**Product**
A remote-controlled electric platform transporter for 10 t, with a frame on top that holds the tip of a wind-turbine blade. The blade root rides on a second vehicle.

**Who needs it**
Our wind-service crews move blades between hall, yard and trailer. They build and repair their own equipment. We need 12 a year.

**Load**
- Payload 10,000 kg including the frame, up to 100 mm off centre.
- The blade tip puts 30 kN on its support. Surface pressure at most 0.15 MPa; hold-down force at least 8 kN.
- Blade nose: 65 mm radius over 105°, running into flanks of 330 and 510 mm radius. Two settings: chord 49° and 61° above level.
- The blade is laid in from above by crane.

**Movement**
- Travel lengthways and sideways, and turn on the spot.
- The load can turn at least 80° each way on the vehicle, to follow the blade.
- 2.5 km/h loaded; 2 % gradient continuously, 5 % briefly; hold on 10 % without power.
- All wheels stay loaded with 80 mm height difference across one axle.
- Three hours of loaded driving per charge; our chargers are 48 V.

**Size and mass**
- Pass a gate 2.3 m wide and 3.5 m high with the frame on.
- Length at most 3.0 m without the blade; mass at most 5,000 kg with the frame; ground clearance at least 60 mm.

**Fits**
- Our trailers and racks hold the frame by ISO 1161 corner fittings, hole centres 1,852 x 897 mm.
- Empty frames are moved by fork truck, tines 150 x 60 mm.

**Site and safety**
- Paved yards, rain, coastal air.
- One operator on foot; an emergency stop on every side.

**Shop**
A steel fabrication and machine shop, with the usual outside suppliers for castings, forgings, gears, plastics, rubber, printed parts, electronics and coatings.

## Design

**1. What the wheels must carry**

I take 14 t for vehicle and payload. On four wheel stations that is 14,000 x 9.81 / 4 = 34 kN each. A payload 100 mm to one side adds 98.1 x 0.1 / 1.46 = 6.7 kN to one rear station. Rolling resistance is assumed at 2 %, so the pull is 2.7 kN on the level, 5.5 kN on 2 % and 9.6 kN on 5 %.

**2. Keeping four wheels on uneven ground**

A rigid chassis would rock on two diagonal wheels. Each would carry about 7 t on two tyres rated 3.4 t each, which leaves nothing for an off-centre load. Hydraulic levelling would solve that, but it brings a pump and hoses, and nobody asks for lifting.

So the rear pair is fixed to the chassis and the front pair stands on a beam that rocks ±4° on a lengthways pin. With a track of 1,460 mm this takes 2 x 730 x sin 4° = 102 mm.

- The beam has two 15 mm webs, 220 mm high in the middle. With a 10 mm tie plate as top flange and the pin's bore taken off, a wheel's 34 kN at 730 mm gives about 85 MPa. With one wheel blocked at the drives' full pull the estimate is 200 MPa, still to be tested.
- The 70 mm pin is hardened 42CrMo4 in greased bronze bushes.
- The price is a narrower tipping base: its edge passes 335 mm from the centre, not 730. How high the common centre of gravity may lie, with the payload 100 mm off centre, on a 10 % cross slope and in a full brake stop sideways, has still to be worked out. The blade alone must be part of that sum: its 30 kN and the vehicle's 44 kN make 74 kN, which the brakes' 23.6 kN stop at 0.32 g, against 0.17 g with the full payload. If the load brings the centre of gravity higher than the sum allows, the rocker's end stops must be made strong enough to catch the chassis, which also loads the webs.

**3. Going sideways and turning on the spot**

Steering one axle can't move the vehicle sideways, so all four stations steer ±95°, with welded stops at 98°. Turning on the spot needs atan(850/730) = 49°.

Each station hangs from a slewing ring with 90 outer teeth, 368 mm across. Beyond 420 mm a ring would hit the side wall.

- Scrubbing the twin tyres round at rest takes about 34 kN x 0.8 x 0.0715 m = 1,950 N m.
- A 1 kW motor gives 3.2 N m x 900 x 0.8 = 2,300 N m continuously and 3,300 N m at peak.
- A pinion meshing directly would stand 216 mm from the steering axis, inside the 371 mm circle that the traction motor's tail sweeps. An idler moves the gear motor out to 432 mm.

**4. Driving and holding**

Two driven rear wheels are enough on dry ground. Each has a 3 kW motor and a 60:1 planetary gear inside the hub.

- Continuous pull: 2 x 12 N m x 60 x 0.93 / 0.203 m = 6.6 kN. Peak: 2 x 1,200 / 0.203 = 11.8 kN.
- 2,400 rpm / 60 on a 406 mm wheel gives 3.06 km/h.
- Two 40 N m spring brakes hold 2 x 40 x 60 / 0.203 = 23.6 kN, against 13.7 kN on 10 %.

The hollow spindle runs the sun shaft through its middle, which leads to 130 mm bearing seats. The drum has no shoulder, so tyres are pressed off and on with the hub shut.

**5. Power cables that turn with a wheel**

Slip rings for motor current would need care in the wet, and the wheel turns only 98° each way. The three motor cores and the signal cable are therefore laced into a flat band. It stands on edge and winds like a clock spring between a printed nylon drum and pan, then drops through the slewing ring.

**6. A load that steers itself**

The blade sets its own angle, so a powered turntable would fight the second vehicle. A passive 750 mm slewing ring turns ±90° between stops. It sits on a 25 mm pad over two cross bulkheads, which also wall the battery tunnel. A spring bolt locks it for empty travel.

**7. A frame that opens for the crane**

With a one-piece frame the blade would have to be threaded in endways. Two halves, alike but for the cradle's pivot lugs and with the upper one turned over, let the crane lay it in. Corner castings with manual twistlocks join table and halves at the hole pattern the trailers use. Height: 780 + 36 + 1,160 + 36 + 1,160 = 3,172 mm. Bent-rod loops with openings of 408 x 108 mm take the fork tines.

**8. Holding the blade without marking it**

- Foam under a rubber skin follows the nose over a width of 1,080 mm. Its upward-facing part is about 700 mm wide, so 30 kN gives 0.04 MPa on average.
- The cradle turns on a 110 mm tube and is pinned at 0° or 12°, for the two chord settings.
- A jaw presses a pad on the upper face. Its two jack screws are always run home, until their heads meet the ledges. The pad then presses with 17 kN, and each screw pushes 17 x 135 / 66 / 2 = 17.4 kN.
- Braking force goes from frame to cradle through screw points in the pivot tube: 23,600 / (2 x 12 x 8) = 123 MPa.
- The side plates are 76 mm wide at the heel. Alone they would see 389 MPa with the jack screws run home (17 kN at the pad), over the 355 MPa yield. Three ribs share the bending and bring the estimate to 240 MPa.

**9. Energy, control and stopping**

A 48 V, 330 Ah gel battery of about 600 kg rolls out to the right on 16 rollers. Usable energy is 48 x 330 x 0.8 = 12.7 kWh. Loaded level driving draws 2.7 kN x 0.85 m/s / 0.75 + 0.35 kW = 3.4 kW, so it lasts 3.7 h.

Drives and controller share one sealed box under the rear hatch. Its heat sink rises 350 W x 0.06 = 21 K. Four stop buttons and the remote's stop act through a safety relay on two contactors in series and on every drive. Long cable runs lie tied in a steel tray, and those to the rocker leave it in slack loops.

**10. How it is made at 12 a year**

- Chassis, rocker and carriers: laser- or plasma-cut plate, mostly S355, welded, with ring and gear seats milled after welding so that distortion doesn't reach them.
- Covers: flat S235.
- Hubs, pins and bushes: turned; the running seats of hubs and pins are ground. Each gear retainer is reamed together with its spindle.
- Pinions and idlers: hobbed and hardened 42CrMo4.
- Frame, table and cradle: sawn tube and cut plate, galvanised. Holes at the tube ends let air and zinc out.
- Cable drums and pans: printed PA12, without tooling. Foam is routed.
- Bought: slewing rings, gear motors, hub gears, bearings, tyres, battery, electronics, castings and twistlocks.

**11. Assembly and service**

1. Weld, mill and paint the chassis; fit the battery rollers.
2. Build each wheel unit on the bench and hang it under its pad.
3. Lift in the rocker and push its pin home from the front. The middle front cover gives access to it.
4. Fit control box and cables, then battery, door and covers.
5. Screw on the swivel ring, load plate and table.
6. Pin the cradle into the lower half, set it on open twistlocks and lock it. The upper half follows.

**12. Check against the brief**

- Payload 10 t, 100 mm off centre: to be tested. The tyres have room, at 41 kN on two rated 3.4 t each; the ratings of the slewing rings are to be confirmed.
- Blade load 30 kN: to be tested.
- Surface pressure: under the 0.15 MPa on average, but not yet shown at its peaks. With 17 kN on the pad it is about 0.06 MPa below, and 0.12 MPa under the pad if only the strip in front of its steel back bears. The foam's thickness varies, so the peaks at the edges and under the nose must be measured, and the foam made softer or thicker where they pass the limit.
- Hold-down: to be tested. With the jack screws run home, the pad's 17 kN gives 17 x cos 48° = 11.4 kN straight down at the 49° setting and 17 x cos 60° = 8.5 kN at 61°; 10 kN on the pad would give only 6.7 and 5 kN. The heel's 240 MPa is therefore an everyday stress, to be checked by a load test. The 8.5 kN is only 6 % over the need and hangs on the foam's stiffness, so it must be measured at 61°, and again once the foam has settled.
- Blade shape and both chord settings: met. At 61° only two of the four lock pins engage.
- Loading from above: to be tested. The lower half is open upwards, but the crane has to bring the blade in slantwise, along its chord, under the open jaw.
- Lengthways, sideways, on the spot: met. An off-centre load raises the scrub to 41 kN x 0.8 x 0.0715 m = 2,350 N m or somewhat more, above the continuous rating but under the peak.
- Swivel: met, ±90° between the stops; switches end the vehicle's turn 7° earlier, at 83°.
- Speed: met, 3.06 km/h.
- Gradients: met by calculation on dry ground, 6.6 kN for 5.5 and 11.8 kN for 9.6. On wet ground 5 % isn't shown: the two driven wheels need a friction of 9.6 / 69 = 0.14 or more, to be measured on wet paving. If they don't find it, the front wheels must be driven too, and their motor cables need another way in, as the drum and pan don't fit over the rocking beam. Holding on 10 %: missed on wet ground. The brakes hold 1.7 times the need, but only the two rear wheels have them, and their tyres must find a friction of 0.2 to 0.25 on wet ground. All four wheels must have a brake, of 20 N m each in place of two of 40: that keeps the 23.6 kN and needs a friction of only 13.7 / 137 = 0.1. It costs each front wheel a hub gear, a shaft in bearings to carry the brake, and a cable. The rocking beam leaves no height for the drum and pan of the rear wheels, so this thin cable must take the 98° each way by twisting, which is still to be tried.
- Uneven ground: met, 102 mm.
- Three hours: 3.7 h calculated for a new battery, to be tested. Worn to 80 % of its capacity it gives 3.0 h, with nothing left for steering and slopes; whether it is replaced earlier or a larger one goes in must be settled before release. 48 V: met.
- Gate: met with the frame square to the vehicle, 2,030 x 3,172 mm. Swivelled by 28° its corners span 2,309 mm, so the gate must be taken straight. Length: met, about 2,650 mm over the fittings.
- Mass: met by estimate, about 4,485 kg. That is 15 % over my budget of 3,900 kg, and is to be weighed.
- Ground clearance: met, 70 mm at the hubs, 80 at the wheel carriers and 100 under the body.
- Corner fittings: met, with holes 2,030 - 2 x 89 = 1,852 and 1,100 - 2 x 101.5 = 897 mm apart. Fork tines of 150 x 60 mm: met, by the loops' 408 x 108 mm.
- One operator on foot: met for driving, by radio or cable remote at no more than a walking pace, 3.06 km/h.
- A stop on every side: met. The rear button sits on the rear end plate, between the control box and the cable remote's socket, 420 mm high like the front one. On the right wall, 175 mm round the corner, it would leave the rear without a stop.
- Rain and coastal air: to be tested.

Also open: from rest, one front wheel against a 20 mm edge needs about 16 kN, more than the drives pull, so such edges need a ramp plate, which isn't in the model. Whether the crews' routes have any must still be asked of the buyer.

The model that follows still has brakes on the rear wheels only, and the tipping sum is open. Both hold up its release: no vehicle carries a load before they are settled. Spindle and retainer must be stocked as a pair. The hub gear's dowel positions must be checked against its maker's drawing.

design.py (build123d, millimetres) builds the pieces and their assembly, and ends with product, the parts list, where each made piece names the folder of its shop programs. Its other words: bodies: what moves as one, the first standing still; joins: how the copies of a body hold; joints: a tree, each at 0 in the pose drawn; after: joints that move first; holds_by: the pair that keeps a setting, or hand, or load; loose: taken away before the rest moves; stops: copies that meet at the end of a range; couples: gears, screws, belts and cables; rolls: how it runs on the floor; cables: drawn only; order: each copy with the way it comes from, and how far; show: about six seconds of the product at work; comes_out: pulls right out; along: threaded on before the wire is fixed; carries: the load of its use; yearly: how many are made in a year; spec: the ratings, loads, sizes and flows of such a product; drives: what moves each axis; tools: tool points with their payload; tolerances: datums, sizes and fits that matter, by piece. Part 1 of 5:

FILE: design.py
import math

from build123d import *


# ---------------------------------------------------------------- sizes: body
WIDTH, LENGTH, CLEARANCE, DECK = 1900, 2500, 100, 615
DECK_T, END_T, WALL_T, FLOOR_T, PAD_T = 15, 15, 10, 6, 25
CORNER_R, END_RETURN = 40, 120
UNDER_DECK, FLOOR_TOP, INSIDE = DECK - DECK_T, CLEARANCE + FLOOR_T, WIDTH / 2 - WALL_T
STEER_X, AXLE_Y = 730, 850
ARCH_W, ARCH_TOP = 336, 410
POCKET_Y, POCKET_L, POCKET_Z, POCKET_H, POCKET_DEPTH, POCKET_T = 430, 300, 392, 156, 95, 5
EYE_BAR = (80, 20)  # backs the lashing eye in each pocket
PAN_L, PAN_H, PAN_Z, PAN_DEPTH, PAN_T, PAN_LAP = 200, 124, 472, 60, 3, 9
VENT_L, VENT_H, VENT_Z = 180, 20, 572
TIE_Y, TIE_Z, TIE_D = 570, 160, 50
COVER_X, COVER_Z, COVER_W, COVER_H, COVER_T = 690, 367, 385, 415, 4
END_OPENING = (300, 320)
END_SIGN, END_SIGN_Z = (325, 225), 443
SIDE_SIGN, SIDE_SIGN_Y, SIDE_SIGN_Z, SIGN_T = (275, 195), 1068, 494, 1
LID_T = 5
HATCH, HATCH_OPENING, HATCH_Y = (880, 680), (820, 626), -907
HAND_SLOT, HAND_SLOT_X = (35, 120), 380  # to lift the hatch by
WHEEL_COVER, WHEEL_OPENING = (410, 410), (350, 350)
LATCH_X, LATCH_Y = 480, -1170
RECEIVER, RECEIVER_AT = (180, 100, 95), (795, -1150)
AERIAL_AT, AERIAL_H = (-852, -1165), 200
SOCKET_X, SOCKET_Z = 440, 410
HANDLE_X, HANDLE_Z, HANDLE_L = 898, 420, 320
BUTTON_HOLE, KEY_NOTCH = 22.5, (3.2, 24.1)  # IEC 60947-5-1 panel hole, for panels 1 to 6 thick
DISC_D, DISC_T, DISC_HOLE = 96, 4, 50  # a thin panel over a wide hole, where the plate is too thick
REAR_STOP = (300, 420)  # between the control box and the pendant's socket
FRONT_STOP, SOUNDER, LAMPS = (350, 420), (-350, 420), [(-350, 530), (350, 530)]
KEY_SWITCH, CHARGE_AT, CHARGE_HOLE, CHARGE_L = (350, 310), (-350, 290), 50, 45

# ---------------------------------------------------------------- sizes: inside the chassis
BAY = 260  # from an axle to the bulkheads on either side
BAY_INNER, BAY_OUTER = AXLE_Y - BAY, AXLE_Y + BAY
TUNNEL = POCKET_Y - POCKET_L / 2 - WALL_T  # half the width of the battery tunnel
WEB_X, REAR_WEB_Z = 210, 300
SWEEP_X, SWEEP_Z, FOOT_X, FOOT_Z = 450, 350, 835, 300  # room under the bulkheads for the traction motor
GROMMET_HOLE, GROMMET_BORE, SMALL_HOLE, SMALL_BORE = 70, 58, 56, 48
LANE_X, LANE_Z, FEED_X, FEED_Z, SIDE_LANE_Z, REAR_LANE_Y = 50, 540, 150, 525, 562, -1165
BATTERY_LANE, NOSE_LANE, COPE = (815, FEED_Z), (1170, 545), (25, 35)
# the harness is tied down in a tray from the control box to the nose, 24 over the battery's links and 12 over the rocker at full swing
DUCT, DUCT_T, DUCT_R, DUCT_HEM, DUCT_Z, DUCT_Y = (170, 20), 1.5, 2, 8, 528, (-BAY_INNER - 5, BAY_OUTER + WALL_T + 5)
DUCT_WINDOW, DUCT_ROW_X, DUCT_TIES = (171, 47), 42, (-400, -100, 130, 400, 560, 840)
TIE_BAND, TIE_HEAD, TIE_SLOT = (4.8, 1.3), (8, 5), (4, 10)
CLIP_D, CLIP_W, CLIP_T, CLIP_REACH, CLIP_X, BRANCH_Z = 6, 12, 2.5, 14, (180, 430, 680), 558  # DIN 3016 clips hold the branches beside the battery
NOSE_RIB_X, NOSE_RIB_Z = 100, 320
# the cables in each lane, as (diameter, across, up) from its middle
POWER_LANE = {"left motor": (13, -8, 13), "right motor": (13, 8, 13), "charge plus": (9, -8, -2), "charge minus": (9, 8, -2), "key": (6, 0, 23), "pilot": (5, -20, 3)}
SIGNAL_LANE = {"left sensor": (6, -16, 8), "right sensor": (6, 16, 8), "left stop": (6, -16, -4), "right stop": (6, 16, -4), "front stop": (6, 5, -4), "sounder": (5, -6, -4),
               "left lamp": (5, -5, 8), "right lamp": (5, 5, 8), "left end": (5, -10, 19), "right end": (5, 0, 21), "lock": (6, 10, 19)}
FEED_LANE = {"plus": (14, 0, -2), "minus": (14, 0, 16)}
CORE_D, CORES = 9, ("U", "V", "W", "signal")  # a traction motor's three single cores, and the cable of its brake and encoder
WHEEL_LANE = {**{core: (CORE_D, across, 7) for core, across in zip(CORES, (-16.5, -5.5, 5.5, 16.5))}, "steering": (13, 7, -11), "sensor": (6, -10, -11)}
REAR_LANE = {"rear stop": (6, -14, 6), "radio stop": (6, 0, 8), "radio": (7, 14, 6), "pendant": (7, -7, -9), "pendant stop": (6, 7, -9)}
DOOR_OPENING, DOOR, DOOR_Z, DOOR_PAN_Z = (496, 412), (556, 440), 331, PAN_Z - 20
DOOR_SILL, HAND_HOLE, HAND_HOLE_Z = (448, 27), (120, 100), 320
RAIL, RAIL_L, RAIL_X, RAIL_MITRE, TRAY_PLAY = (20, 50), 1655, 85, 60, 3
ROLLER_D, ROLLER_W, ROLLER_STUD = 26, 12, (10, 1, 23)  # cam follower KR 26; its stud's thread, pitch and length
ROLLER_SHANK, ROLLER_SEAT, ROLLER_LEAD_IN = 11, 11.5, 0.3  # the stud's plain part, 10 h7; its reamed seat in the rail, 10 H7, behind which the hole is tapped
ROLLER_Z, ROLLERS, ROLLER_PITCH = 120, 8, 220
CATCH_X, CATCH_DEPTH, CATCH_LUG, CATCH_LUG_X = 735, 22, (30, 20, 30), 50
TRAY, TRAY_T = (1440, 408, 345), 4
TRAY_Z, RAIL_Y, RAIL_TOP = ROLLER_Z + ROLLER_D / 2, TRAY[1] / 2 + TRAY_PLAY + RAIL[0] / 2, FLOOR_TOP + RAIL[1]
CELL, CELL_ROW, POLE = (119, 198, 335), 12, (20, 22, 55)
EAR_Y, EAR_Z, EAR_T, BLOCK = 226, 300, 8, (30, 58, 60)
PLUG_Y, PLUG_Z, PLUG, PLUG_NOSE = -160, 400, (70, 70, 80), (30, 50, 40)

# ---------------------------------------------------------------- sizes: wheel unit; u runs outwards along the wheel's axis
WHEEL_D, TYRE_W, TYRE_SEAT, DRUM_W = 406, 127, 266.7, 270  # press-on tyre 16 x 5 x 10 1/2
AXLE_Z = WHEEL_D / 2
CAP_D, CAP_U = 70, 170
CHEEK_U, CHEEK_T, CHEEK_HALF, CHEEK_BOTTOM, CHEEK_BORE = -180, 35, 130, 80, 130
CARRIER_Z, CARRIER_T, CARRIER_R, CHEEK_WELD_ROOM = 412, 40, 180, 16  # the cheek has a fillet weld of leg 12 on both sides
CABLE_WAY, CABLE_FLOOR, CABLE_BLOCK_U, CABLE_BLOCK_T, CABLE_SQUEEZE = 40, 6, -164, 12, 0.4
BEARING, BEARING_CUP, BEARING_U = (130, 200, 45), 34, (-100, 35)  # 32026 X, back to back
SEAL, SEAL_U, SHAFT_SEAL, LIP_SQUEEZE = (160, 200, 15), -118, (45, 60, 8), 0.6  # DIN 3760
FLANGE_D, FLANGE_T, SPINDLE_BORE = 235, 20, 60
SHIM_T, DOWEL = 1, (12, 30)  # the shim is chosen, 0.5 to 1.5 thick, to take the play out of the bearings
RETAINER_D, RETAINER_T, GEAR_PILOT, GEAR_RECESS, GEAR_ROOM = 228, 18, 140, 3, 232
RETAINER_DEPTH, LID_DEPTH = 28, 21
OUTPUT_U, LID_U, PLUG_D, LIP_U, LIP_BORE = 129, 150, 40, 119, 204
LID_RING, FACE_RING, RING_SQUEEZE, GROOVE_WIDTH = (224, 4), (137, 3), 0.2, 1.35  # O-rings as bore and cord; squeeze and groove as shares of the cord
OUTPUT_DOWEL, DOWEL_SOCKET = (10, 25), 13
OIL_PLUG, OIL_PLUG_R = (12, 1.5), 88  # DIN 908
MOTOR_D, MOTOR_L, MOTOR_SHAFT, BRAKE_L, ENCODER_L = 172, 135, 24, 38, 17
TERMINAL_U, TERMINAL_Z = -238, 335
HUB_RATIO, SUN_FLOAT = 60, 0.75  # at each end of the sun shaft
PRESS, BUSH_PRESS, PLAY, WELD_PLAY, TUBE_PLAY = 0.04, 0.09, 0.06, 0.4, 0.5
DOWEL_SLOT = (11, OUTPUT_DOWEL[0] + PLAY)  # in the drive plate; it lies along the line of the two dowels, and takes up the error in their distance
TYRE_PRESS, CUP_PRESS, CONE_PLAY, DRUM_SHRINK = 0.08, 0.02, 0.03, 0.15  # the tyres close the drum's mouth by DRUM_SHRINK, and its cup seats by half of it
GREASE_D, GREASE_GROOVE, NIPPLE_D, NIPPLE_DEPTH = 5, (6, 1), 6, 10

# ---------------------------------------------------------------- sizes: steering
MODULE, RING_TEETH, IDLER_TEETH, PINION_TEETH, BACKLASH = 4, 90, 54, 18, 0.15
IDLER_U = -MODULE * (RING_TEETH + IDLER_TEETH) / 2
PINION_U = IDLER_U - MODULE * (IDLER_TEETH + PINION_TEETH) / 2
SEAT = 2  # depth of the milled seats that centre the slewing rings
RING_Z, RING_H, RING_STEP, RING_COUNTERBORE = CARRIER_Z + CARRIER_T - SEAT, 52, 8, 8
RING_BORE, RING_RACE, RING_COLLAR, RING_DEPTH, RING_DOWEL, RING_DOWEL_OUT = 210, 284, 346, 26, (8, 20), 8
PAD_Z = RING_Z + RING_H - SEAT
PAD_TOP, PAD_END = PAD_Z + PAD_T, 198
GEAR_PLATE_Z, GEAR_PLATE_T, POST_D, POST_SEAT = RING_Z - 23, 20, 40, 3
IDLER_Z, IDLER_W, IDLER_BORE, PINION_Z, PINION_W = RING_Z + 10, 32, 48, RING_Z + 9, 35
PINION_BUSH = (45, 50, 20)  # ISO 3547; it bears the pinion's hub in the pad
PINION_L = PAD_Z + PINION_BUSH[2] + 1 - PINION_Z
SPLINES, PINION_BORE, SPLINE_D, SPLINE_W, OUTPUT_D = 6, 28, 34, 7, 40  # ISO 14, 6 x 28 x 34
SHROUD_U, SHROUD_W, SHROUD_Z, SHROUD_T, SHROUD_GAP = (-496, -148), 248, RING_Z + 5, 2, 4
GEARBOX_D, GEARBOX_L, GEARBOX_PILOT, SERVO_W, SERVO_L, SERVO_PLUG = 140, 130, 100, 100, 120, (64, -200)
STEER_RANGE, STEER_STOP, STOP_R, STOP_D, STOP_HOLE, STEER_RATIO = 95, 98, 210, 40, 20, 180
GUARD_D, GUARD_WALL, GUARD_FOOT, GUARD_HOLE, GUARD_DEPTH = 104, 4, 5, 110, 16
# a driven wheel's cables are laced to a flat band, which stands on edge and winds like a clock spring between the guard's drum and the pan's wall
BAND_W, BAND_ROOM, BAND_DROP = len(CORES) * CORE_D, CORE_D + 0.5, 43  # its width, the width of its grooves, and how far from the axis it turns down
COIL_R, COIL_LAPS = (80, 160), (117, 44)  # the band's radius on drum and wall, and the degrees that it lies on each at straight ahead
COIL_Z, COIL_T, COIL_TOP = PAD_TOP + 28, 3, UNDER_DECK - 2
COIL_FOOT, COIL_FOOT_R, SPOUT = (26, 20), 179, (66, 106)  # the spout's mouth and its clamp, from where the band touches the wall
SENSOR_R, SENSOR_THREAD, MAGNET, MAGNET_SEAT, MAGNET_GROOVE = 78, (16, 1), (140, 172, 8), 3, 20
GUARD_WASHER = (18, 6.4, 1.6)  # ISO 7093, M6
PAD_CABLE, BUFFER_AT = (PINION_U - 8, 170), (-250, -170)
PAD_WINDOW, PAD_WINDOWS = (180, 80), [(-280, 165), (-385, -170)]

# ---------------------------------------------------------------- sizes: rocker
ROCKER_Z, ROCKER_RANGE, ROCKER_HALF, ROCKER_T, ROCKER_BOTTOM, ROCKER_DIP = 420, 4, 250, 15, 290, 15
ROCKER_TIE_T, ROCKER_WINDOW = PAD_T - ROCKER_DIP, (380, 350, 40)  # the tie is flush with the pads below and with the webs' dip above
PIN_D, BUSH_D, BOSS_D, BOSS_L, COLLAR_D, COLLAR_L = 70, 80, 110, 60, 140, 28
KEEPER, KEEPER_BITE, KEEPER_PLAY, KEEPER_DEPTH = (110, 36, 8), 7, 0.5, 22
THRUST_T = BAY - ROCKER_HALF - 0.3  # the bushes' flanges are faced to suit the welded gap
GREASE_AT = 36
PIN_L = 2 * (BAY + WALL_T + COLLAR_L) + 2 * KEEPER[2]

# ---------------------------------------------------------------- sizes: turntable
SWIVEL_D, SWIVEL_RACE, SWIVEL_BORE, SWIVEL_H, SWIVEL_RANGE = 750, 660, 570, 50, 90
SWIVEL_ANGLE = -6
SWIVEL_Z = UNDER_DECK - SEAT
SWIVEL_PAD, DECK_WELL = (850, 630), 770
LOAD_PLATE, LOAD_PLATE_T = (780, 410), 20
STOP_EAR, SWIVEL_STOP, SWIVEL_STOP_X = (60, 460), (40, 40, 45), 425
TABLE_Z = SWIVEL_Z + SWIVEL_H - SEAT + LOAD_PLATE_T
TABLE_BEAM, TABLE_TIE = (100, 120, 8), (100, 100, 4)
BEARER, BEARER_X, TABLE_PLATE_L, TABLE_PLATE_T = (100, 100, 6), 320, 520, 12
GAS_VENT, GAS_VENT_FLANGE = 200, (256, 3)  # EN 62485-3 asks 183 cm2 for this battery
LOCK_PLATE, LOCK_PLATE_Z, LOCK_FLANGE = (105, 110, 25), TABLE_Z + 10, (90, 12)
SWIVEL_LOCK_X, SWIVEL_LOCK_D, SWIVEL_LOCK_L, SWIVEL_LOCK_Z, SWIVEL_LOCK_STROKE, LOCK_BARREL = 850, 32, 110, DECK + 20, 55, 50
LOCK_SLOT = (44, 33)  # in the deck
SWITCH_THREAD, SWITCH_L, SWITCH_OUT, SWITCH_BLOCK, END_SWITCH = (12, 1), 60, 27, (40, 26, 20), (445, 26)
TABLE_HANDLE, TABLE_HANDLE_AT = (70, 35, 8), (735, TABLE_Z + 45)

# ---------------------------------------------------------------- sizes: blade frame; heights of a half count from its outer castings
FRAME_W, FRAME_D, HALF_H, LOCK_GAP = 2030, 1100, 1160, 36
CASTING, CASTING_WALL, STACK_HOLE, STACK_AT = (162, 178, 118), 28.5, (63.5, 124.5), (89, 101.5)  # ISO 1161
TWIST_COLLAR, TWIST_CONE, TWIST_NOSE, TWIST_SHAFT, TWIST_PLAY = (57, 112), (104, 56, 50), (44, 20), 40, 1.5  # ISO 3874
TWIST_FLANGE, TWIST_LEVER, TWIST_LOCKED, TWIST_RANGE, TWIST_KNOB = (110, 150), (14, 115), 120, 90, (26, 36)
POST, BRACE, RUNG = (120, 120, 4), (100, 100, 3), (40, 40, 3)
POST_X, POST_Y = FRAME_W / 2 - 5 - POST[0] / 2, FRAME_D / 2 - 5 - POST[0] / 2
POST_FACE, BEAM_FACE = POST_X - POST[0] / 2, POST_Y - POST[0] / 2
POST_L, BEAM_L, SIDE_L = HALF_H - 2 * CASTING[2], 2 * POST_FACE, 2 * BEAM_FACE
BEAM_Z = 184
BEAM_TOP = BEAM_Z + POST[1] / 2
RUNG_X, RUNG_Z = POST_X + 28, (590, 956)
BRACE_X, BRACE_ANGLE = -160, 35
KNEE_X, KNEE_ANGLE = -655, 60
BRACE_L = (POST_FACE - BRACE_X) / math.cos(math.radians(BRACE_ANGLE))
KNEE_L = (POST_FACE + KNEE_X) / math.cos(math.radians(KNEE_ANGLE))
LOOP_X, LOOP_W, LOOP_H, LOOP_D, LOOP_R = 424, 424, 116, 16, 24
FORK_BAR, FORK_RAIL_Z = (100, 10), 9
TAB_T = 12
VENT_D = {120: 30, 100: 25, 60: 25, 50: 16, 40: 12}  # by the narrower side of a tube
TABLE_TOP = TABLE_Z - 4 + CASTING[2]
FRAME_Z = TABLE_TOP + LOCK_GAP
FRAME_TOP = FRAME_Z + 2 * HALF_H + LOCK_GAP

# ---------------------------------------------------------------- sizes: cradle; places are (x, z) on the vehicle
PIVOT, PIVOT_TUBE, PIVOT_RING, TILT_RANGE = (-318, 1118), (110, 8), (168, 40), 12
SET_SCREW, DOG, DOG_HOLE = (16, 35), (12, 8), 12.2  # ISO 4028: thread and length, the dog point, and its hole in the pivot tube
LUG_T, LUG_R, LUG_BORE, LUG_BUSH_L, HORN = 15, 74, 120, 40, (120, 110)
CRADLE_HALF, CRADLE_T, PAD_PLATE_T = FRAME_D / 2, 15, 15
LOCK_ALONG, LOCK_D, LOCK_HOLE, LOCK_L, PIN_PULL = (85, 185), 25, 25.5, 140, 150
CROSS, REST, REST_AT, PAD_BAR = (120, 60, 4), (50, 50, 4), (410, 1632), 50
BAR_DEPTH, BAR_DOWEL_AT = 34, (-15, -15)
BACK_AT, BACK_ANGLE, BACK_TUBES = (-587, 1377), 68, (75, 545)
HEEL_PATH, BED_ANGLE, BED_L, BED_TUBES = [(122, -43), (120, -19)], 28, 810, (70, 310, 555)  # the heel as lengths and headings
SHEET_T, SHEET_R = 3, 16  # of the floor under the liner
NECK = (-474, 1316, 200)  # a corner of the side plates' inner edge, and its radius
RIB_T, RIB_Y, RIB_TIP = 12, (-520, 0, 520), 12
RIB_RIM = [(-680, 1400, 80), (-615, 1215, 120), (-470, 1135, 120), (-360, 1180, 100), (-300, 1180, 60)]
PAD_BOLTS, PAD_ANGLE = [(-312, 2005), (-404, 1906)], 48
LEDGE, LEDGE_AT = (92, 50, 15), (-484, 1710)
JAW_TAIL, JAW_RANGE, JAW_COLLAR, JAW_JOURNAL, JAW_WASHER = 1760, (-5.5, 15), (60, 15), 30, (45, 17, 6)  # the washer is DIN 6340, M16
JACK_X, JACK_L, JACK_BACK = -470, 70, 15  # the screw under the jaw's tail
JAW_PIN, JAW_PIN_AT, JAW_SLOT_W = (12, 40), (55, 245), 14  # a pin in the arm, at a radius and angle from its pivot, ends the jaw's swing in a slot
SKIN_T, SKIN_START, SKIN_HEADING, UPPER_SKIN_L, SKIN_GAP = 8, (70, 2141), 228, 567, 23
RELIEF_L, RELIEF_R = 115, 100  # from ahead of the jaw's pivot the pad's heel rises by the opening angle, and so never swings into the blade
PAD_BACK_T, PAD_BACK_L, PAD_BACK_BEND = 4, (110, 127), 32  # a bent sheet cups the pad's foam: its legs, and its bend from the bar's middle
# the blade's nose from the joint of the skins: straights, and bends as (inside radius, angle)
NOSE = [85, (330, 27), 10, (65, 105), 10, (510, 50), 390]
SLAB_T, SLABS = 90, 12

# ---------------------------------------------------------------- sizes: control box
BOX, BOX_T, BOX_Y, BOX_Z, BASE_T = (400, 598, 201), 2, -911, 400, 10
BASE_TOP, BOX_TOP = BOX_Z + BOX_T + BASE_T, BOX_Z + BOX[2]
LID, GASKET, GASKET_SQUEEZE = (BOX[0] + 14, BOX[1] + 14, 12), (10, 6), 2
SEAL_WASHER, SIDE_POSTS, SIDE_STUD, BOX_DRAIN = (14, 8.7, 1), [(-186, BOX_Y), (186, BOX_Y)], 8, (-178, -746)
LID_Z = BOX_TOP + GASKET[1] - GASKET_SQUEEZE
MOUNT_H, MOUNT_STUD, SHELF = 20, 22, (50, 10)
SINK, SINK_T, FIN, FIN_PITCH, FAN, FAN_GLAND = 300, 10, (2, 50), 10, (120, 38), (178, -738)
MOUNTS = [(x, BOX_Y + y) for x in (-100, 100) for y in (-281, 281)]
FOOT_T, SOCKET_H, BAR_W, BAR_T, PLUS_H, MINUS_H = 4, 10, 24, 5, 58, 70
# each unit: its case, its places on the base plate, and its sockets as (x, y, cable)
UNITS = {
    "Inverter": ((140, 160, 50), [(-105, -850), (105, -850)],
                 {"motor": (0, 0, 31), "signal": (28, 0, CORE_D), "can": (-45, -30, 4), "link": (45, -30, 4), "brake": (-45, 30, 4), "stop": (-45, -5, 4), "stop link": (45, -5, 4)}),
    "Steering drive": ((44, 92, 50), [(x, -1008) for x in (-160, -85, 85, 160)],
                       {"motor": (0, 32, 13), "sensor": (-10, 10, 6), "supply": (8, -8, 7), "can": (-11, -32, 4), "link": (11, -32, 4), "stop": (-13, -17, 4), "stop link": (13, 12, 4)}),
    "Fuse block": ((64, 92, 40), [(0, -1008)], {"plus": (-16, 34, 14), "minus": (16, 34, 14), 0: (-18, 10, 7), 1: (-18, -12, 7), 2: (18, -12, 7), 3: (18, 10, 7), "converter": (0, -34, 6)}),
    "Converter": ((76, 84, 45), [(-150, -1128)], {"plus": (20, 28, 6), "minus": (2, 30, 6), "controller": (20, 0, 4), "board": (-20, 14, 5), "relay": (-20, -20, 4)}),
    "Controller": ((92, 84, 40), [(-58, -1128)], {"supply": (-30, 0, 4), "traction": (-30, 28, 4), "steering": (-8, 28, 4), "relay": (14, 10, 4), "board": (30, 28, 4), "radio": (26, -28, 7),
                                                 "pendant": (0, -20, 7), "left end": (-34, -28, 5), "right end": (-18, -32, 5), "lock": (-10, 4, 6)}),
    "Safety relay": ((52, 84, 60), [(22, -1128)], {"left stop": (-17, 32, 6), "front stop": (0, 32, 6), "right stop": (17, 32, 6), "pilot": (-17, 16, 5), "traction": (0, 16, 4), 0: (17, 16, 5),
                                                  "steering": (-17, 0, 4), 1: (0, 0, 5), "board": (17, 0, 5), "controller": (-17, -16, 4), "radio stop": (0, -16, 6), "pendant stop": (17, -16, 6),
                                                  "supply": (-17, -32, 4), "rear stop": (17, -32, 6)}),
    "Contactor": ((84, 58, 48), [(14, -690), (-76, -690)], {"coil": (0, -18, 5)}),
    "Main fuse": ((100, 36, 40), [(114, -690)], {}),
    "Service fuses": ((64, 44, 40), [(-160, -700)], {"in": (21, 10, 9), "charge": (0, 10, 9), "key": (-21, 10, 6), "converter": (8, -12, 6)}),
}
POSTS = {"Inverter": [(0, -64, PLUS_H), (0, 64, MINUS_H)], "Contactor": [(-26, 0, PLUS_H), (26, 0, PLUS_H)], "Main fuse": [(-36, 0, PLUS_H), (36, 0, PLUS_H)]}
BOARD, BOARD_AT, BOARD_LIFT, BOARD_CORNER, BOARD_HOLE = (130, 104, 1.6), (122, -1126), 12, 2, 3.2
FUSE_AT, FUSE_PEG, PLUG_H = (-44.5, -17), 2.7, 12
BOARD_PLUGS = {"supply": (-42, -42), "relay": (-24, -42), "controller": (2, -42), "left brake": (-44, 42), "right brake": (-26, 42),
               "left lamp": (-8, 42), "right lamp": (10, 42), "sounder": (28, 42), "fans": (46, 42)}

CLEAR = {3: 3.4, 5: 5.5, 6: 6.6, 8: 9, 10: 11, 12: 13.5, 16: 17.5}  # ISO 273 clearance holes
PITCH = {3: 0.5, 5: 0.8, 6: 1, 8: 1.25, 10: 1.5, 12: 1.75, 16: 2, 20: 2.5}  # ISO 261 coarse threads
SUNK_M6, SUNK_M16 = 13.5, 33.6  # ISO 10642 countersinks
BARREL_L, BLOCK_L, COLLAR_T = 16, 50, 1  # panel fittings
CORNER_GAP = 0.3  # between the flanges of a tray


# ---------------------------------------------------------------- patterns
def polar(r, angle, centre=(0, 0)):
    return centre[0] + r * math.cos(math.radians(angle)), centre[1] + r * math.sin(math.radians(angle))


def bolt_circle(d, n, centre=(0, 0)):
    return [polar(d / 2, (k + 0.5) * 360 / n, centre) for k in range(n)]


def corners(dx, dy, centre=(0, 0)):
    return [(centre[0] + sx * dx, centre[1] + sy * dy) for sx in (-1, 1) for sy in (-1, 1)]


def moved(points, by):
    return [(p[0] + by[0], p[1] + by[1], *p[2:]) for p in points]


def mirrored(points):
    """A right half, and the left half that answers it."""
    return [*points, *((-p[0], *p[1:]) for p in reversed(points))]


def feet(name):
    """The two screw holes of a unit in the control box."""
    (w, length, _), _, _ = UNITS[name]
    return [(s * (w / 2 - 10), s * (length / 2 + 6)) for s in (-1, 1)]


WHEELS = [(-1, -1), (1, -1), (-1, 1), (1, 1)]  # rear left, rear right, front left, front right; the rear pair is driven
COVER_SCREWS = corners(COVER_W / 2 - 17, COVER_H / 2 - 24)
REAR_COVERS, FRONT_COVERS = (-COVER_X, COVER_X), (-COVER_X, 0, COVER_X)
WHEEL_COVER_SCREWS = corners(WHEEL_COVER[0] / 2 - 15, WHEEL_COVER[1] / 2 - 15)
HATCH_SCREWS = [(x, y) for x in (-HATCH[0] / 2 + 15, HATCH[0] / 2 - 15) for y in (-300, 0, 300)]
DECK_SCREWS = moved(HATCH_SCREWS, (0, HATCH_Y)) + [p for sx, sy in WHEELS for p in moved(WHEEL_COVER_SCREWS, (sx * STEER_X, sy * AXLE_Y))]
RECEIVER_SCREWS = [(x, RECEIVER[1] / 2 + 9) for x in (-60, 60)]
LATCHES = [(-LATCH_X, LATCH_Y), (LATCH_X, LATCH_Y)]
DOOR_SCREWS = [(x, y) for x in (-DOOR[0] / 2 + 15, DOOR[0] / 2 - 15) for y in (-180, -60, 190)]
SOCKET_SCREWS = [(0, -95), (0, -65)]
HANDLE_SCREWS = [(0, -HANDLE_L / 2), (0, HANDLE_L / 2)]
LANES, FEED_AT = [(-LANE_X, LANE_Z), (LANE_X, LANE_Z)], (FEED_X, FEED_Z)
CLIP_SCREWS = mirrored([(x, BRANCH_Z - CLIP_REACH) for x in CLIP_X])
SIDE_LANES = [(-AXLE_Y, SIDE_LANE_Z), (REAR_LANE_Y, SIDE_LANE_Z)]
SPINDLE_SCREWS, MOTOR_SCREWS = bolt_circle(200, 8), bolt_circle(208, 4)
RETAINER_SCREWS, GEAR_SCREWS, LID_SCREWS = bolt_circle(96, 8), bolt_circle(206, 8), bolt_circle(250, 12)
OUTPUT_SCREWS, OUTPUT_DOWELS, RETAINER_DOWELS = bolt_circle(120, 8), [(-60, 0), (60, 0)], [(-48, 0), (48, 0)]
OIL_PLUGS = [(0, -OIL_PLUG_R), (OIL_PLUG_R, 0)]  # to drain, and to fill to the level
LID_JACKS = [(-125, 0), (125, 0)]  # two lid screws, run into these threads, push the lid off
GUARD_SCREWS, COIL_SCREWS = [(-18, 32), (18, -32)], [polar(COIL_FOOT_R, angle) for angle in (-45, 45, 135)]
CHARGE_SCREWS = corners(32, 32)
RING_SCREWS, PAD_SCREWS, RING_DOWEL_AT = bolt_circle(318, 16), bolt_circle(244, 16), (0, 122)
GEARBOX_SCREWS = bolt_circle(120, 4)
GEAR_POSTS = [(PINION_U + 12, -90), (PINION_U + 12, 90)]
GEAR_SEATS = [(IDLER_U, 0), *GEAR_POSTS]
STOP_ANGLE = 180 - math.degrees(math.asin((CHEEK_HALF + STOP_D / 2) / STOP_R)) - STEER_STOP
STEERING_STOPS = [polar(STOP_R, -STOP_ANGLE), polar(STOP_R, STOP_ANGLE)]
SENSOR_AT = (0, -SENSOR_R)
KEEPER_Y = PIN_D / 2 - KEEPER_BITE + KEEPER[1] / 2
KEEPER_SCREWS = [(-36, KEEPER_Y), (36, KEEPER_Y)]
SWIVEL_SCREWS, PLATE_SCREWS = bolt_circle(714, 24), bolt_circle(612, 24)
# plates too wide for the vise are screwed down through these while their seats are milled; the deck leaves room round those of the swivel pad
CLAMP_D, CLAMP_ROOM, PAD_CLAMPS, PLATE_CLAMPS = 8.5, 40, bolt_circle(800, 4), bolt_circle(720, 4)
WHEEL_PAD_CLAMPS, CARRIER_CLAMPS, LUG_CLAMPS = [(110, -190), (110, 190)], bolt_circle(106, 4), [(-95, 55), (40, -110)]
TABLE_SCREWS = corners(230, 70) + corners(110, 215)
GAS_VENT_SCREWS, LOCK_SCREWS = corners(115, 115), corners(32, 32)
END_SWITCHES = mirrored([END_SWITCH])
ROLLER_X, CATCHES = [(k - (ROLLERS - 1) / 2) * ROLLER_PITCH for k in range(ROLLERS)], [(-CATCH_X, 0), (CATCH_X, 0)]
SINK_SCREWS = [(s * (SINK / 2 - 10), y) for s in (-1, 1) for y in (-130, 0, 130)]
HEEL = polar(*HEEL_PATH[0], BACK_AT)
BED_AT = polar(*HEEL_PATH[1], HEEL)
LOCK_PINS = [polar(s, BRACE_ANGLE, (BRACE_X, FRAME_Z + BEAM_TOP)) for s in LOCK_ALONG]
UNIT_SCREWS = [p for name, (_, places, _) in UNITS.items() for at in places for p in moved(feet(name), at)]
BOARD_SCREWS = corners(BOARD[0] / 2 - 5, BOARD[1] / 2 - 5) + [(9, 24), (24, -47)]


def posts(name, k):
    """Where terminal post k stands on each copy of a unit."""
    return [(x + POSTS[name][k][0], y + POSTS[name][k][1]) for x, y in UNITS[name][1]]


LINK_HOLES = posts("Contactor", 1)[:1] + posts("Main fuse", 0)
LINK_PLACES = [(x - LINK_HOLES[0][0], 0) for x, _ in posts("Contactor", 1)]  # one bar from the fuse to the first contactor, and one on to the second
PLUS_HOLES, MINUS_HOLES = posts("Contactor", 0)[1:] + posts("Inverter", 0), posts("Inverter", 1)


# ---------------------------------------------------------------- sketches and features
def outline(points):
    """A face in XY through corners (x, y) or (x, y, radius)."""
    ends = []
    for before, here, after in zip(points[-1:] + points[:-1], points, points[1:] + points[:1]):
        p = Vector(*here[:2])
        if len(here) < 3:
            ends.append((p, None, p))
            continue
        a, b = (Vector(*before[:2]) - p).normalized(), (Vector(*after[:2]) - p).normalized()
        half, r = math.radians(a.get_angle(b)) / 2, here[2]
        ends.append((p + a * (r / math.tan(half)), p + (a + b).normalized() * (r / math.sin(half) - r), p + b * (r / math.tan(half))))
    edges = []
    for (start, middle, end), (following, _, _) in zip(ends, ends[1:] + ends[:1]):
        if middle is not None:
            edges.append(Edge.make_three_point_arc(start, middle, end))
        if (following - end).length > 1e-6:
            edges.append(Edge.make_line(end, following))
    return facing_up(edges)


def facing_up(edges):
    face = Face(Wire(edges))
    return face if face.normal_at().Z > 0 else -face


def rounded(w, h, r, at=(0, 0)):
    return outline(moved([(-w / 2, -h / 2, r), (w / 2, -h / 2, r), (w / 2, h / 2, r), (-w / 2, h / 2, r)], at))


def steps(start, rows, lead_in=0.5, inside=False):
    """A turned contour as (radius, z), from z = start through rows of (diameter, end); its outer corners get a lead-in chamfer."""
    points, sign = [], -1 if inside else 1
    for k, (d, end) in enumerate(rows):
        r, worn = d / 2, d / 2 - sign * lead_in
        opens = [j in (-1, len(rows)) or sign * (d - rows[j][0]) > 3 * lead_in for j in (k - 1, k + 1)]
        points += [(worn, start), (r, start + lead_in)] if opens[0] else [(r, start)]
        points += [(r, end - lead_in), (worn, end)] if opens[1] else [(r, end)]
        start = end
    return points


def bored(start, rows, lead_in=0.5):
    return steps(start, rows, lead_in, inside=True)


def half_section(outside, inside=None):
    """The face in XZ that is revolved about Z."""
    inside = inside or [(0, outside[0][1]), (0, outside[-1][1])]
    return Face(Wire.make_polygon([(r, 0, z) for r, z in [*outside, *reversed(inside)]]))


def rods(points, d, z0, z1, mode=Mode.ADD):
    with Locations(*[(x, y, (z0 + z1) / 2) for x, y in points]):
        Cylinder(d / 2, abs(z1 - z0), mode=mode)


def holes(points, d, z0, z1):
    rods(points, d, z0, z1, Mode.SUBTRACT)


def blind_holes(points, d, face, depth):
    """Tapped holes that end in the drill's point; a negative depth goes down."""
    tip = depth + math.copysign(0.3 * d, depth)
    hole = Solid.revolve(half_section([(d / 2, 0), (d / 2, depth)], [(0, 0), (0, tip)]), 360, Axis.Z)
    add([Pos(x, y, face) * hole for x, y in points], mode=Mode.SUBTRACT)


def countersunk(points, d, head, top):
    with Locations(*[(x, y, top) for x, y in points]):
        CounterSinkHole(CLEAR[d] / 2, head / 2, counter_sink_angle=90)


def block(x0, x1, y0, y1, z0, z1, mode=Mode.ADD):
    with Locations(((x0 + x1) / 2, (y0 + y1) / 2, (z0 + z1) / 2)):
        Box(abs(x1 - x0), abs(y1 - y0), abs(z1 - z0), mode=mode)


def cross_hole(at, way, d, depth):
    add(Solid.make_cylinder(d / 2, depth, Plane(at, z_dir=way)), mode=Mode.SUBTRACT)


def groove(d, root, middle, width):
    """A square groove about Z, from the diameter d to its root."""
    low, high = middle - width / 2, middle + width / 2
    revolve(half_section([(d / 2, low), (d / 2, high)], [(root / 2, low), (root / 2, high)]), Axis.Z, mode=Mode.SUBTRACT)


def window(face, depth):
    extrude(face, depth, mode=Mode.SUBTRACT)


def channel(width, height, t, r):
    """A U that stands on y = 0, with bends of inside radius r."""
    x = width / 2
    return outline([(-x, height), (-x, 0, r + t), (x, 0, r + t), (x, height), (x - t, height), (x - t, t, r), (t - x, t, r), (t - x, height)])


def fold_tray(size, t):
    """A tray with four flanges, bent at one thickness' radius; they meet at the corners, which stay open and drain it."""
    w, length, h = size
    extrude(Plane.XZ * channel(w, h, t, t), length / 2 - 2 * t, both=True)
    extrude(Plane.YZ * channel(length, h, t, t), w / 2 - 2 * t, both=True)
    x, y, ear = w / 2 - t, length / 2 - t, 2.5 * t
    for s in (-1, 1):
        block(s * x, s * w / 2, CORNER_GAP - y, y - CORNER_GAP, ear, h)
        block(CORNER_GAP - x, x - CORNER_GAP, s * y, s * length / 2, ear, h)


def flat_bar(section, length):
    with BuildPart() as p:
        block(0, length, -section[0] / 2, section[0] / 2, -section[1] / 2, section[1] / 2)
    return p.part


def tube_radius(section):
    return 1.5 * section[2]

def draw_tube(section, length, mitres=(0, 0)):
    """Hot-finished hollow section along X from 0, mitred across Y."""
    w, h, wall = section
    r = tube_radius(section)
    extrude(Plane.YZ.offset(-2 * w) * (rounded(w, h, r) - rounded(w - 2 * wall, h - 2 * wall, r - wall)), length + 4 * w)
    a, b = (math.tan(math.radians(m)) * w for m in mitres)
    extrude(outline([(-a, -w), (length - b, -w), (length + b, w), (a, w)]), h, both=True, mode=Mode.INTERSECT)


def vents(section, length, mitres=(0, 0)):
    """Diagonally opposite holes in the two Y walls, as (place, way)."""
    w, h, wall = section
    d = VENT_D[min(w, h)]
    aside, (a, b) = h / 2 - tube_radius(section) - d / 2 - 1, (math.tan(math.radians(m)) * (w - wall) / 2 for m in mitres)
    return [((x, s * w / 2, -s * aside), (0, -s, 0)) for s in (-1, 1) for x in (s * a + d / 3, length + s * b - d / 3)]


def vented_tube(section, length, mitres=(0, 0)):
    with BuildPart() as p:
        draw_tube(section, length, mitres)
        for at, way in vents(section, length, mitres):
            cross_hole(at, way, VENT_D[min(section[:2])], section[2] + 1)
    return p.part


def gear_face(teeth):
    """Involute teeth of 20 degrees, one of them on +X, with the root fillet that the hob's tip leaves."""
    pitch, slant, nose = MODULE * teeth / 2, math.radians(20), 0.2 * MODULE
    sunk = 1.25 * MODULE - nose
    land = math.pi * MODULE / 4 + BACKLASH / 2 - sunk * math.tan(slant) - nose / math.cos(slant)

    def involute(r):
        a = math.acos(pitch * math.cos(slant) / r)
        return math.tan(a) - a

    def flank(r):
        return r, (math.pi * MODULE / 2 - BACKLASH) / (2 * pitch) + involute(pitch) - involute(r)

    def root_fillet(a):
        reach = sunk / math.cos(a) + nose
        x, y = reach * math.sin(a), pitch - reach * math.cos(a)
        return math.hypot(x, y), math.pi / teeth - (land - sunk * math.tan(a)) / pitch - math.atan2(x, y)

    root, tip = [root_fillet(math.radians(a)) for a in (0, 50, 70)], pitch + MODULE
    side = [*root, flank((root[-1][0] + tip) / 2), flank(tip)]
    tooth = [*((r, -a) for r, a in side), (tip, 0), *reversed(side), (root[0][0], math.pi / teeth)]
    points = [polar(r, k * 360 / teeth + math.degrees(a)) for k in range(teeth) for r, a in tooth]
    return facing_up([Edge.make_three_point_arc(*(points * 2)[k:k + 3]) for k in range(0, len(points), 2)])


def trace(start, heading, path, offset):
    """Edges that run offset to the right of a path of straights and left-hand bends, and their two ends."""
    edges, first = [], polar(offset, heading - 90, start)
    here = first
    for step in path:
        if isinstance(step, tuple):
            r, angle = step[0] + offset, step[1]
            centre = polar(r, heading + 90, here)
            there = polar(r, heading - 90 + angle, centre)
            edges.append(Edge.make_three_point_arc(here, polar(r, heading - 90 + angle / 2, centre), there))
            heading += angle
        else:
            there = polar(step, heading, here)
            edges.append(Edge.make_line(here, there))
        here = there
    return edges, first, here


def lines(*points):
    return [Edge.make_line(a, b) for a, b in zip(points, points[1:])]


def panel_hole():
    r, x = BUTTON_HOLE / 2, KEY_NOTCH[0] / 2
    y, top = math.sqrt(r**2 - x**2), KEY_NOTCH[1] - r
    return facing_up([Edge.make_three_point_arc((-x, y), (0, -r), (x, y)), *lines((x, y), (x, top), (-x, top), (-x, y))])


# ---------------------------------------------------------------- chassis: plates lie in XY, most with y as the height on the vehicle
def make_deck():
    with BuildPart() as p:
        extrude(rounded(WIDTH, LENGTH, CORNER_R), DECK_T)
        window(rounded(*HATCH_OPENING, 8, (0, HATCH_Y)), DECK_T)
        for sx, sy in WHEELS:
            window(rounded(*WHEEL_OPENING, 40, (sx * STEER_X, sy * AXLE_Y)), DECK_T)
        holes([(0, 0)], DECK_WELL, 0, DECK_T)
        holes(PAD_CLAMPS, CLAMP_ROOM, 0, DECK_T)
        holes([RECEIVER_AT], 40, 0, DECK_T)
        window(rounded(*LOCK_SLOT, LOCK_SLOT[1] / 2, (SWIVEL_LOCK_X, 0)), DECK_T)
        holes(DECK_SCREWS + moved(RECEIVER_SCREWS, RECEIVER_AT), 6, 0, DECK_T)
        holes(LATCHES, 8, 0, DECK_T)
        holes([AERIAL_AT], 16, 0, DECK_T)
        holes(END_SWITCHES, SWITCH_THREAD[0], 0, DECK_T)
    return p.part


def cover_screws(covers):
    return [p for x in covers for p in moved(COVER_SCREWS, (x, COVER_Z))]


def bend_end_plate(covers):
    """Seen from inside the vehicle; its ends are bent round to meet the side walls."""
    extrude(Plane.XZ.offset(-UNDER_DECK) * channel(WIDTH, END_RETURN, END_T, CORNER_R - END_T), UNDER_DECK - CLEARANCE)
    for x in covers:
        window(rounded(*END_OPENING, 30, (x, COVER_Z)), END_T)
    holes(cover_screws(covers), 8, 0, END_T)


REAR_FITTINGS = moved(SOCKET_SCREWS, (-SOCKET_X, SOCKET_Z)) + moved(HANDLE_SCREWS, (-HANDLE_X, HANDLE_Z))
SOCKET_CABLE = (-SOCKET_X, SOCKET_Z + 40)


def make_rear_end_plate():
    with BuildPart() as p:
        bend_end_plate(REAR_COVERS)
        holes(REAR_FITTINGS, 6, 0, END_T)
        holes([SOCKET_CABLE], 30, 0, END_T)
        holes([(-REAR_STOP[0], REAR_STOP[1])], DISC_HOLE, 0, END_T)
    return p.part


def make_front_end_plate():
    with BuildPart() as p:
        bend_end_plate(FRONT_COVERS)
        holes([FRONT_STOP, KEY_SWITCH, SOUNDER, *LAMPS], DISC_HOLE, 0, END_T)
        holes([CHARGE_AT], CHARGE_HOLE, 0, END_T)
        holes(moved(CHARGE_SCREWS, CHARGE_AT), 6, 0, END_T)
    return p.part


def cut_side_wall():
    end, r = LENGTH / 2 - END_RETURN, ARCH_W / 2
    extrude(outline(mirrored([(AXLE_Y - r, CLEARANCE, 40), (AXLE_Y - r, ARCH_TOP, r), (AXLE_Y + r, ARCH_TOP, r), (AXLE_Y + r, CLEARANCE, 40), (end, CLEARANCE), (end, UNDER_DECK)])), WALL_T)
    for s in (-1, 1):
        window(rounded(POCKET_L, POCKET_H, 8, (s * POCKET_Y, POCKET_Z)), WALL_T)
    window(rounded(VENT_L, VENT_H, VENT_H / 2, (0, VENT_Z)), WALL_T)
    holes([(-TIE_Y, TIE_Z), (TIE_Y, TIE_Z)], TIE_D, 0, WALL_T)


def make_left_wall():
    with BuildPart() as p:
        cut_side_wall()
        window(rounded(PAN_L, PAN_H, 8, (0, PAN_Z)), WALL_T)
    return p.part


def make_right_wall():  # with the battery's way out, whose foot leads the tray into the rails
    x, bottom, top = DOOR_OPENING[0] / 2, DOOR_Z - DOOR_OPENING[1] / 2, DOOR_Z + DOOR_OPENING[1] / 2
    sill, shoulder = DOOR_SILL[0] / 2, bottom + DOOR_SILL[1]
    with BuildPart() as p:
        cut_side_wall()
        window(outline(mirrored([(sill, bottom, 6), (sill, shoulder, 6), (x, shoulder, 6), (x, top, 6)])), WALL_T)
        holes(moved(DOOR_SCREWS, (0, DOOR_Z)), 8, 0, WALL_T)
    return p.part


def make_panel_disc():
    with BuildPart() as p:
        rods([(0, 0)], DISC_D, 0, DISC_T)
        window(panel_hole(), DISC_T)
    return p.part


OVER_WHEEL = [(SWEEP_X, SWEEP_Z, 50), (FOOT_X, SWEEP_Z, 20), (FOOT_X, FOOT_Z, 10), (INSIDE, FOOT_Z), (INSIDE, UNDER_DECK)]


def make_axle_bulkhead():
    with BuildPart() as p:
        extrude(outline(mirrored([(WEB_X + 40, FLOOR_TOP, 30), *OVER_WHEEL])), WALL_T)
        holes([(0, ROCKER_Z)], BOSS_D, 0, WALL_T)
        holes([FEED_AT], GROMMET_HOLE, 0, WALL_T)
        window(rounded(*DUCT_WINDOW, 2 * DUCT_T, (0, DUCT_Z + DUCT_WINDOW[1] / 2)), WALL_T)
        window(rounded(380, 130, 60, (0, 240)), WALL_T)
    return p.part


def make_nose_rib():  # two of them take the rocker's thrust from the outer bulkhead into deck and end plate
    near, far = BAY_OUTER + WALL_T, LENGTH / 2 - END_T
    with BuildPart() as p:
        extrude(outline([(near, NOSE_RIB_Z), (near + 30, NOSE_RIB_Z, 10), (far, ROCKER_Z + 40, 40), (far, UNDER_DECK), (near, UNDER_DECK)]), WALL_T)
        holes([NOSE_LANE], SMALL_HOLE, 0, WALL_T)
    return p.part


def make_rear_rib():
    with BuildPart() as p:
        extrude(outline([(WEB_X + WALL_T, SWEEP_Z), *OVER_WHEEL[1:], (WEB_X + WALL_T, UNDER_DECK)]), WALL_T)
        window(rounded(260, 80, 40, (400, 425)), WALL_T)
    return p.part


def under_swivel_pad(offset):
    """How far the swivel pad reaches along a plate that stands this far from the centre."""
    return math.ceil(math.sqrt((SWIVEL_PAD[0] / 2) ** 2 - offset**2)) + 2


def make_battery_bulkhead():
    notch, duct = under_swivel_pad(TUNNEL), DUCT_WINDOW[0] / 2
    with BuildPart() as p:
        extrude(outline(mirrored([(INSIDE, FLOOR_TOP), (INSIDE, UNDER_DECK), (notch, UNDER_DECK), (notch, UNDER_DECK - PAD_T), (duct, UNDER_DECK - PAD_T), (duct, DUCT_Z, 2 * DUCT_T)])), WALL_T)
        holes([BATTERY_LANE], GROMMET_HOLE, 0, WALL_T)
        holes(CLIP_SCREWS, 6, 0, WALL_T)
        for s in (-1, 1):
            window(rounded(360, 300, 90, (s * 455, 345)), WALL_T)
            window(rounded(190, 110, 55, (s * 790, 205)), WALL_T)
        window(rounded(330, 260, 90, (0, 315)), WALL_T)
    return p.part


MID_WEB_LANE = (POCKET_Y + 30, FEED_Z)


def make_mid_web():
    near, far, notch = TUNNEL + WALL_T, BAY_INNER - WALL_T, under_swivel_pad(WEB_X)
    with BuildPart() as p:
        extrude(outline([(near, FLOOR_TOP), (far, FLOOR_TOP), (far, UNDER_DECK), (notch, UNDER_DECK), (notch, UNDER_DECK - PAD_T), (near, UNDER_DECK - PAD_T)]), WALL_T)
        holes([MID_WEB_LANE], GROMMET_HOLE, 0, WALL_T)
        window(rounded(170, 260, 60, ((near + far) / 2, 300)), WALL_T)
    return p.part


def make_rear_web():  # the aerial's cable passes the cope in its corner
    end, cope = END_T - LENGTH / 2, UNDER_DECK - COPE[1]
    with BuildPart() as p:
        extrude(outline([(end, REAR_WEB_Z), (-BAY_INNER, REAR_WEB_Z), (-BAY_INNER, UNDER_DECK), (end + COPE[0], UNDER_DECK), (end + COPE[0], cope, 12), (end, cope)]), WALL_T)
        holes(SIDE_LANES, SMALL_HOLE, 0, WALL_T)
        window(rounded(380, 110, 55, (-AXLE_Y, 400)), WALL_T)
    return p.part


def make_floor():
    side, tongue = TUNNEL + WALL_T + 10, WEB_X + 40
    with BuildPart() as p:
        extrude(outline(mirrored([(tongue, -BAY_INNER, 10), (tongue, -side, 80), (INSIDE, -side), (INSIDE, side), (tongue, side, 80), (tongue, BAY_INNER, 10)])), FLOOR_T)
        for s in (-1, 1):
            window(rounded(560, 220, 100, (s * 560, 0)), FLOOR_T)
            window(rounded(280, 180, 80, (0, s * POCKET_Y)), FLOOR_T)
    return p.part


def row_width(lane):
    return sum(d for d, _, _ in lane.values())


DUCT_ROWS = [(POWER_LANE, -DUCT_ROW_X), (SIGNAL_LANE, DUCT_ROW_X)]
TIE_SLOTS = [(x + s * (row_width(lane) + TIE_SLOT[0]) / 2, y) for lane, x in DUCT_ROWS for s in (-1, 1) for y in DUCT_TIES]
DUCT_FLOOR = DUCT[0] - 2 * (DUCT_R + DUCT_T)
DUCT_EDGE = [(DUCT_R, 90), DUCT[1] - DUCT_R - 2.5 * DUCT_T, (DUCT_T / 2, 180), DUCT_HEM]


def make_cable_tray():  # its edges are hemmed, and its slots drain it
    with BuildPart() as p:
        extrude(Plane.XZ.offset(-DUCT_Y[0]) * band((0, DUCT_T), 0, [DUCT_FLOOR / 2, *DUCT_EDGE], (0, DUCT_T)), DUCT_Y[1] - DUCT_Y[0], dir=(0, 1, 0))
        mirror(about=Plane.YZ)
        for at in TIE_SLOTS:
            window(rounded(*TIE_SLOT, TIE_SLOT[0] / 2, at), DUCT_T)
    return p.part


def make_cable_tie(lane):  # drawn tight round a row of cables and the tray's floor under it
    w, h, (width, t) = row_width(lane), max(d for d, _, _ in lane.values()) + DUCT_T, TIE_BAND
    with BuildPart() as p:
        loop = [outline(mirrored([(w / 2 + by, -by), (w / 2 + by, h + by, 2 + by)])) for by in (t, 0)]
        extrude(Plane.XZ * (loop[0] - loop[1]), width / 2, both=True)
        block(-TIE_HEAD[0] / 2, TIE_HEAD[0] / 2, -TIE_HEAD[0] / 2, TIE_HEAD[0] / 2, h, h + TIE_HEAD[1])
    return p.part


def make_cable_clip():  # its screw stands at the origin
    r = CLIP_D / 2 + CLIP_T
    with BuildPart() as p:
        extrude(rounded(CLIP_W, CLIP_REACH + CLIP_W / 2, 1, (0, CLIP_REACH / 2 - CLIP_W / 4)), CLIP_T)
        extrude(Plane.YZ * rounded(2 * r, 2 * r, r, (CLIP_REACH, r)), CLIP_W / 2, both=True)
        cross_hole((-CLIP_W / 2, CLIP_REACH, r), (1, 0, 0), CLIP_D, CLIP_W)
        holes([(0, 0)], CLEAR[6], 0, CLIP_T)
    return p.part


def make_swivel_pad():
    with BuildPart() as p:
        rods([(0, 0)], SWIVEL_PAD[0], 0, PAD_T)
        holes([(0, 0)], SWIVEL_PAD[1], 0, PAD_T)
        holes([(0, 0)], SWIVEL_D, PAD_T - SEAT, PAD_T)
        holes(SWIVEL_SCREWS, 16, 0, PAD_T)
        holes(PAD_CLAMPS, CLAMP_D, 0, PAD_T)
    return p.part


def wheel_pad(half):
    """The bearing pad over a wheel unit, with its seats on the underside"""
    inner = WEB_X + WALL_T - STEER_X
    with BuildPart() as p:
        extrude(outline([(inner, -half), (PAD_END, -half), (PAD_END, half), (inner, half)]), PAD_T)
        holes([(0, 0)], RING_RACE - 2, 0, SEAT)
        holes(GEAR_SEATS, POST_D, 0, POST_SEAT)
        holes([(0, 0)], GUARD_HOLE, 0, PAD_T)
        holes(COIL_SCREWS, 6, 0, PAD_T)
        holes([(PINION_U, 0)], PINION_BUSH[1], 0, PAD_T)
        holes([PAD_CABLE], 50, 0, PAD_T)
        holes([RING_DOWEL_AT], RING_DOWEL[0], 0, PAD_T)
        holes(PAD_SCREWS, CLEAR[12], 0, PAD_T)
        holes(GEAR_SEATS, 16, 0, PAD_T)
        holes([SENSOR_AT], SENSOR_THREAD[0], 0, PAD_T)
        holes(STEERING_STOPS, STOP_HOLE, 0, PAD_T)
        holes(WHEEL_PAD_CLAMPS, CLAMP_D, 0, PAD_T)
        holes([BUFFER_AT], 10, 0, PAD_T)
        for at in PAD_WINDOWS:
            window(rounded(*PAD_WINDOW, 40, at), PAD_T)
    return p.part


def make_rear_pad():
    return wheel_pad(BAY)


def make_rocker_pad():
    return wheel_pad(ROCKER_HALF - ROCKER_T)


POCKET_SIZE = (POCKET_H + 2 * POCKET_T, POCKET_L, POCKET_DEPTH)
PAN_SIZE = (PAN_L + 2 * PAN_LAP, PAN_H + 2 * PAN_LAP, PAN_DEPTH)


def make_pocket():
    with BuildPart() as p:
        extrude(Plane.XZ * channel(POCKET_SIZE[0], POCKET_DEPTH, POCKET_T, POCKET_T), POCKET_L / 2, both=True)
    return p.part


EYE_BAR_L = POCKET_H - 2 * POCKET_T


def make_eye_bar():
    return flat_bar(EYE_BAR, EYE_BAR_L)


def make_stop_pan():
    with BuildPart() as p:
        fold_tray(PAN_SIZE, PAN_T)
        window(panel_hole(), PAN_T)
    return p.part


ROLLER_HOLES = [(x, -RAIL[0] / 2, ROLLER_Z - FLOOR_TOP - RAIL[1] / 2) for x in ROLLER_X]


def make_battery_rail():  # stands on edge beside the tray, and carries its rollers; the mitres lead the tray in
    x, y, z = RAIL_L / 2, RAIL[0] / 2, RAIL[1] / 2
    flare = y * math.tan(math.radians(RAIL_MITRE))
    roller_hole = Solid.revolve(half_section([*bored(0, [(ROLLER_STUD[0], RAIL[0])], ROLLER_LEAD_IN)[:2], (ROLLER_STUD[0] / 2, RAIL[0])]), 360, Axis.Z)
    with BuildPart() as p:
        extrude(outline(mirrored([(x - flare, -y), (x + flare, y)])), z, both=True)
        for at in ROLLER_HOLES:
            add(Plane(at, z_dir=(0, 1, 0)) * roller_hole, mode=Mode.SUBTRACT)
        blind_holes(CATCHES, 12, z, -CATCH_DEPTH)
    return p.part


def make_battery_roller():  # roller and stud as one
    with BuildPart() as p:
        revolve(half_section(steps(-ROLLER_STUD[2], [(ROLLER_STUD[0], -ROLLER_SHANK), (ROLLER_STUD[0] - 0.01, 0), (17, 0.6), (ROLLER_D, ROLLER_W + 0.6)], 0.3)), Axis.Z)
        window(Pos(0, 0, ROLLER_W - 4) * hexagon(5), 5)
    return p.part


LATCH_HOLE = (0, TUNNEL - BLOCK[1] / 2 - EAR_Y)


def make_latch_block():  # the battery's ears are screwed to two of these
    with BuildPart() as p:
        block(-BLOCK[2] / 2, BLOCK[2] / 2, -BLOCK[1] / 2, BLOCK[1] / 2, 0, BLOCK[0])
        holes([LATCH_HOLE], 12, 0, BLOCK[0])
    return p.part


SHELF_HOLES = [(x, 0) for x, _ in MOUNTS[::2]]


def make_box_shelf():
    with BuildPart() as p:
        block(-WEB_X, WEB_X, -SHELF[0] / 2, SHELF[0] / 2, -SHELF[1] / 2, SHELF[1] / 2)
        holes(SHELF_HOLES, 8, -SHELF[1] / 2, SHELF[1] / 2)
    return p.part


def make_end_cover():
    with BuildPart() as p:
        extrude(rounded(COVER_W, COVER_H, 20), COVER_T)
        holes(COVER_SCREWS, CLEAR[8], 0, COVER_T)
    return p.part


def make_battery_door():
    with BuildPart() as p:
        extrude(rounded(*DOOR, 20), COVER_T)
        window(rounded(PAN_L, PAN_H, 8, (0, DOOR_PAN_Z - DOOR_Z)), COVER_T)
        window(rounded(*HAND_HOLE, 30, (PLUG_Y, HAND_HOLE_Z - DOOR_Z)), COVER_T)  # to pull the battery's plug
        holes(DOOR_SCREWS, CLEAR[8], 0, COVER_T)
    return p.part
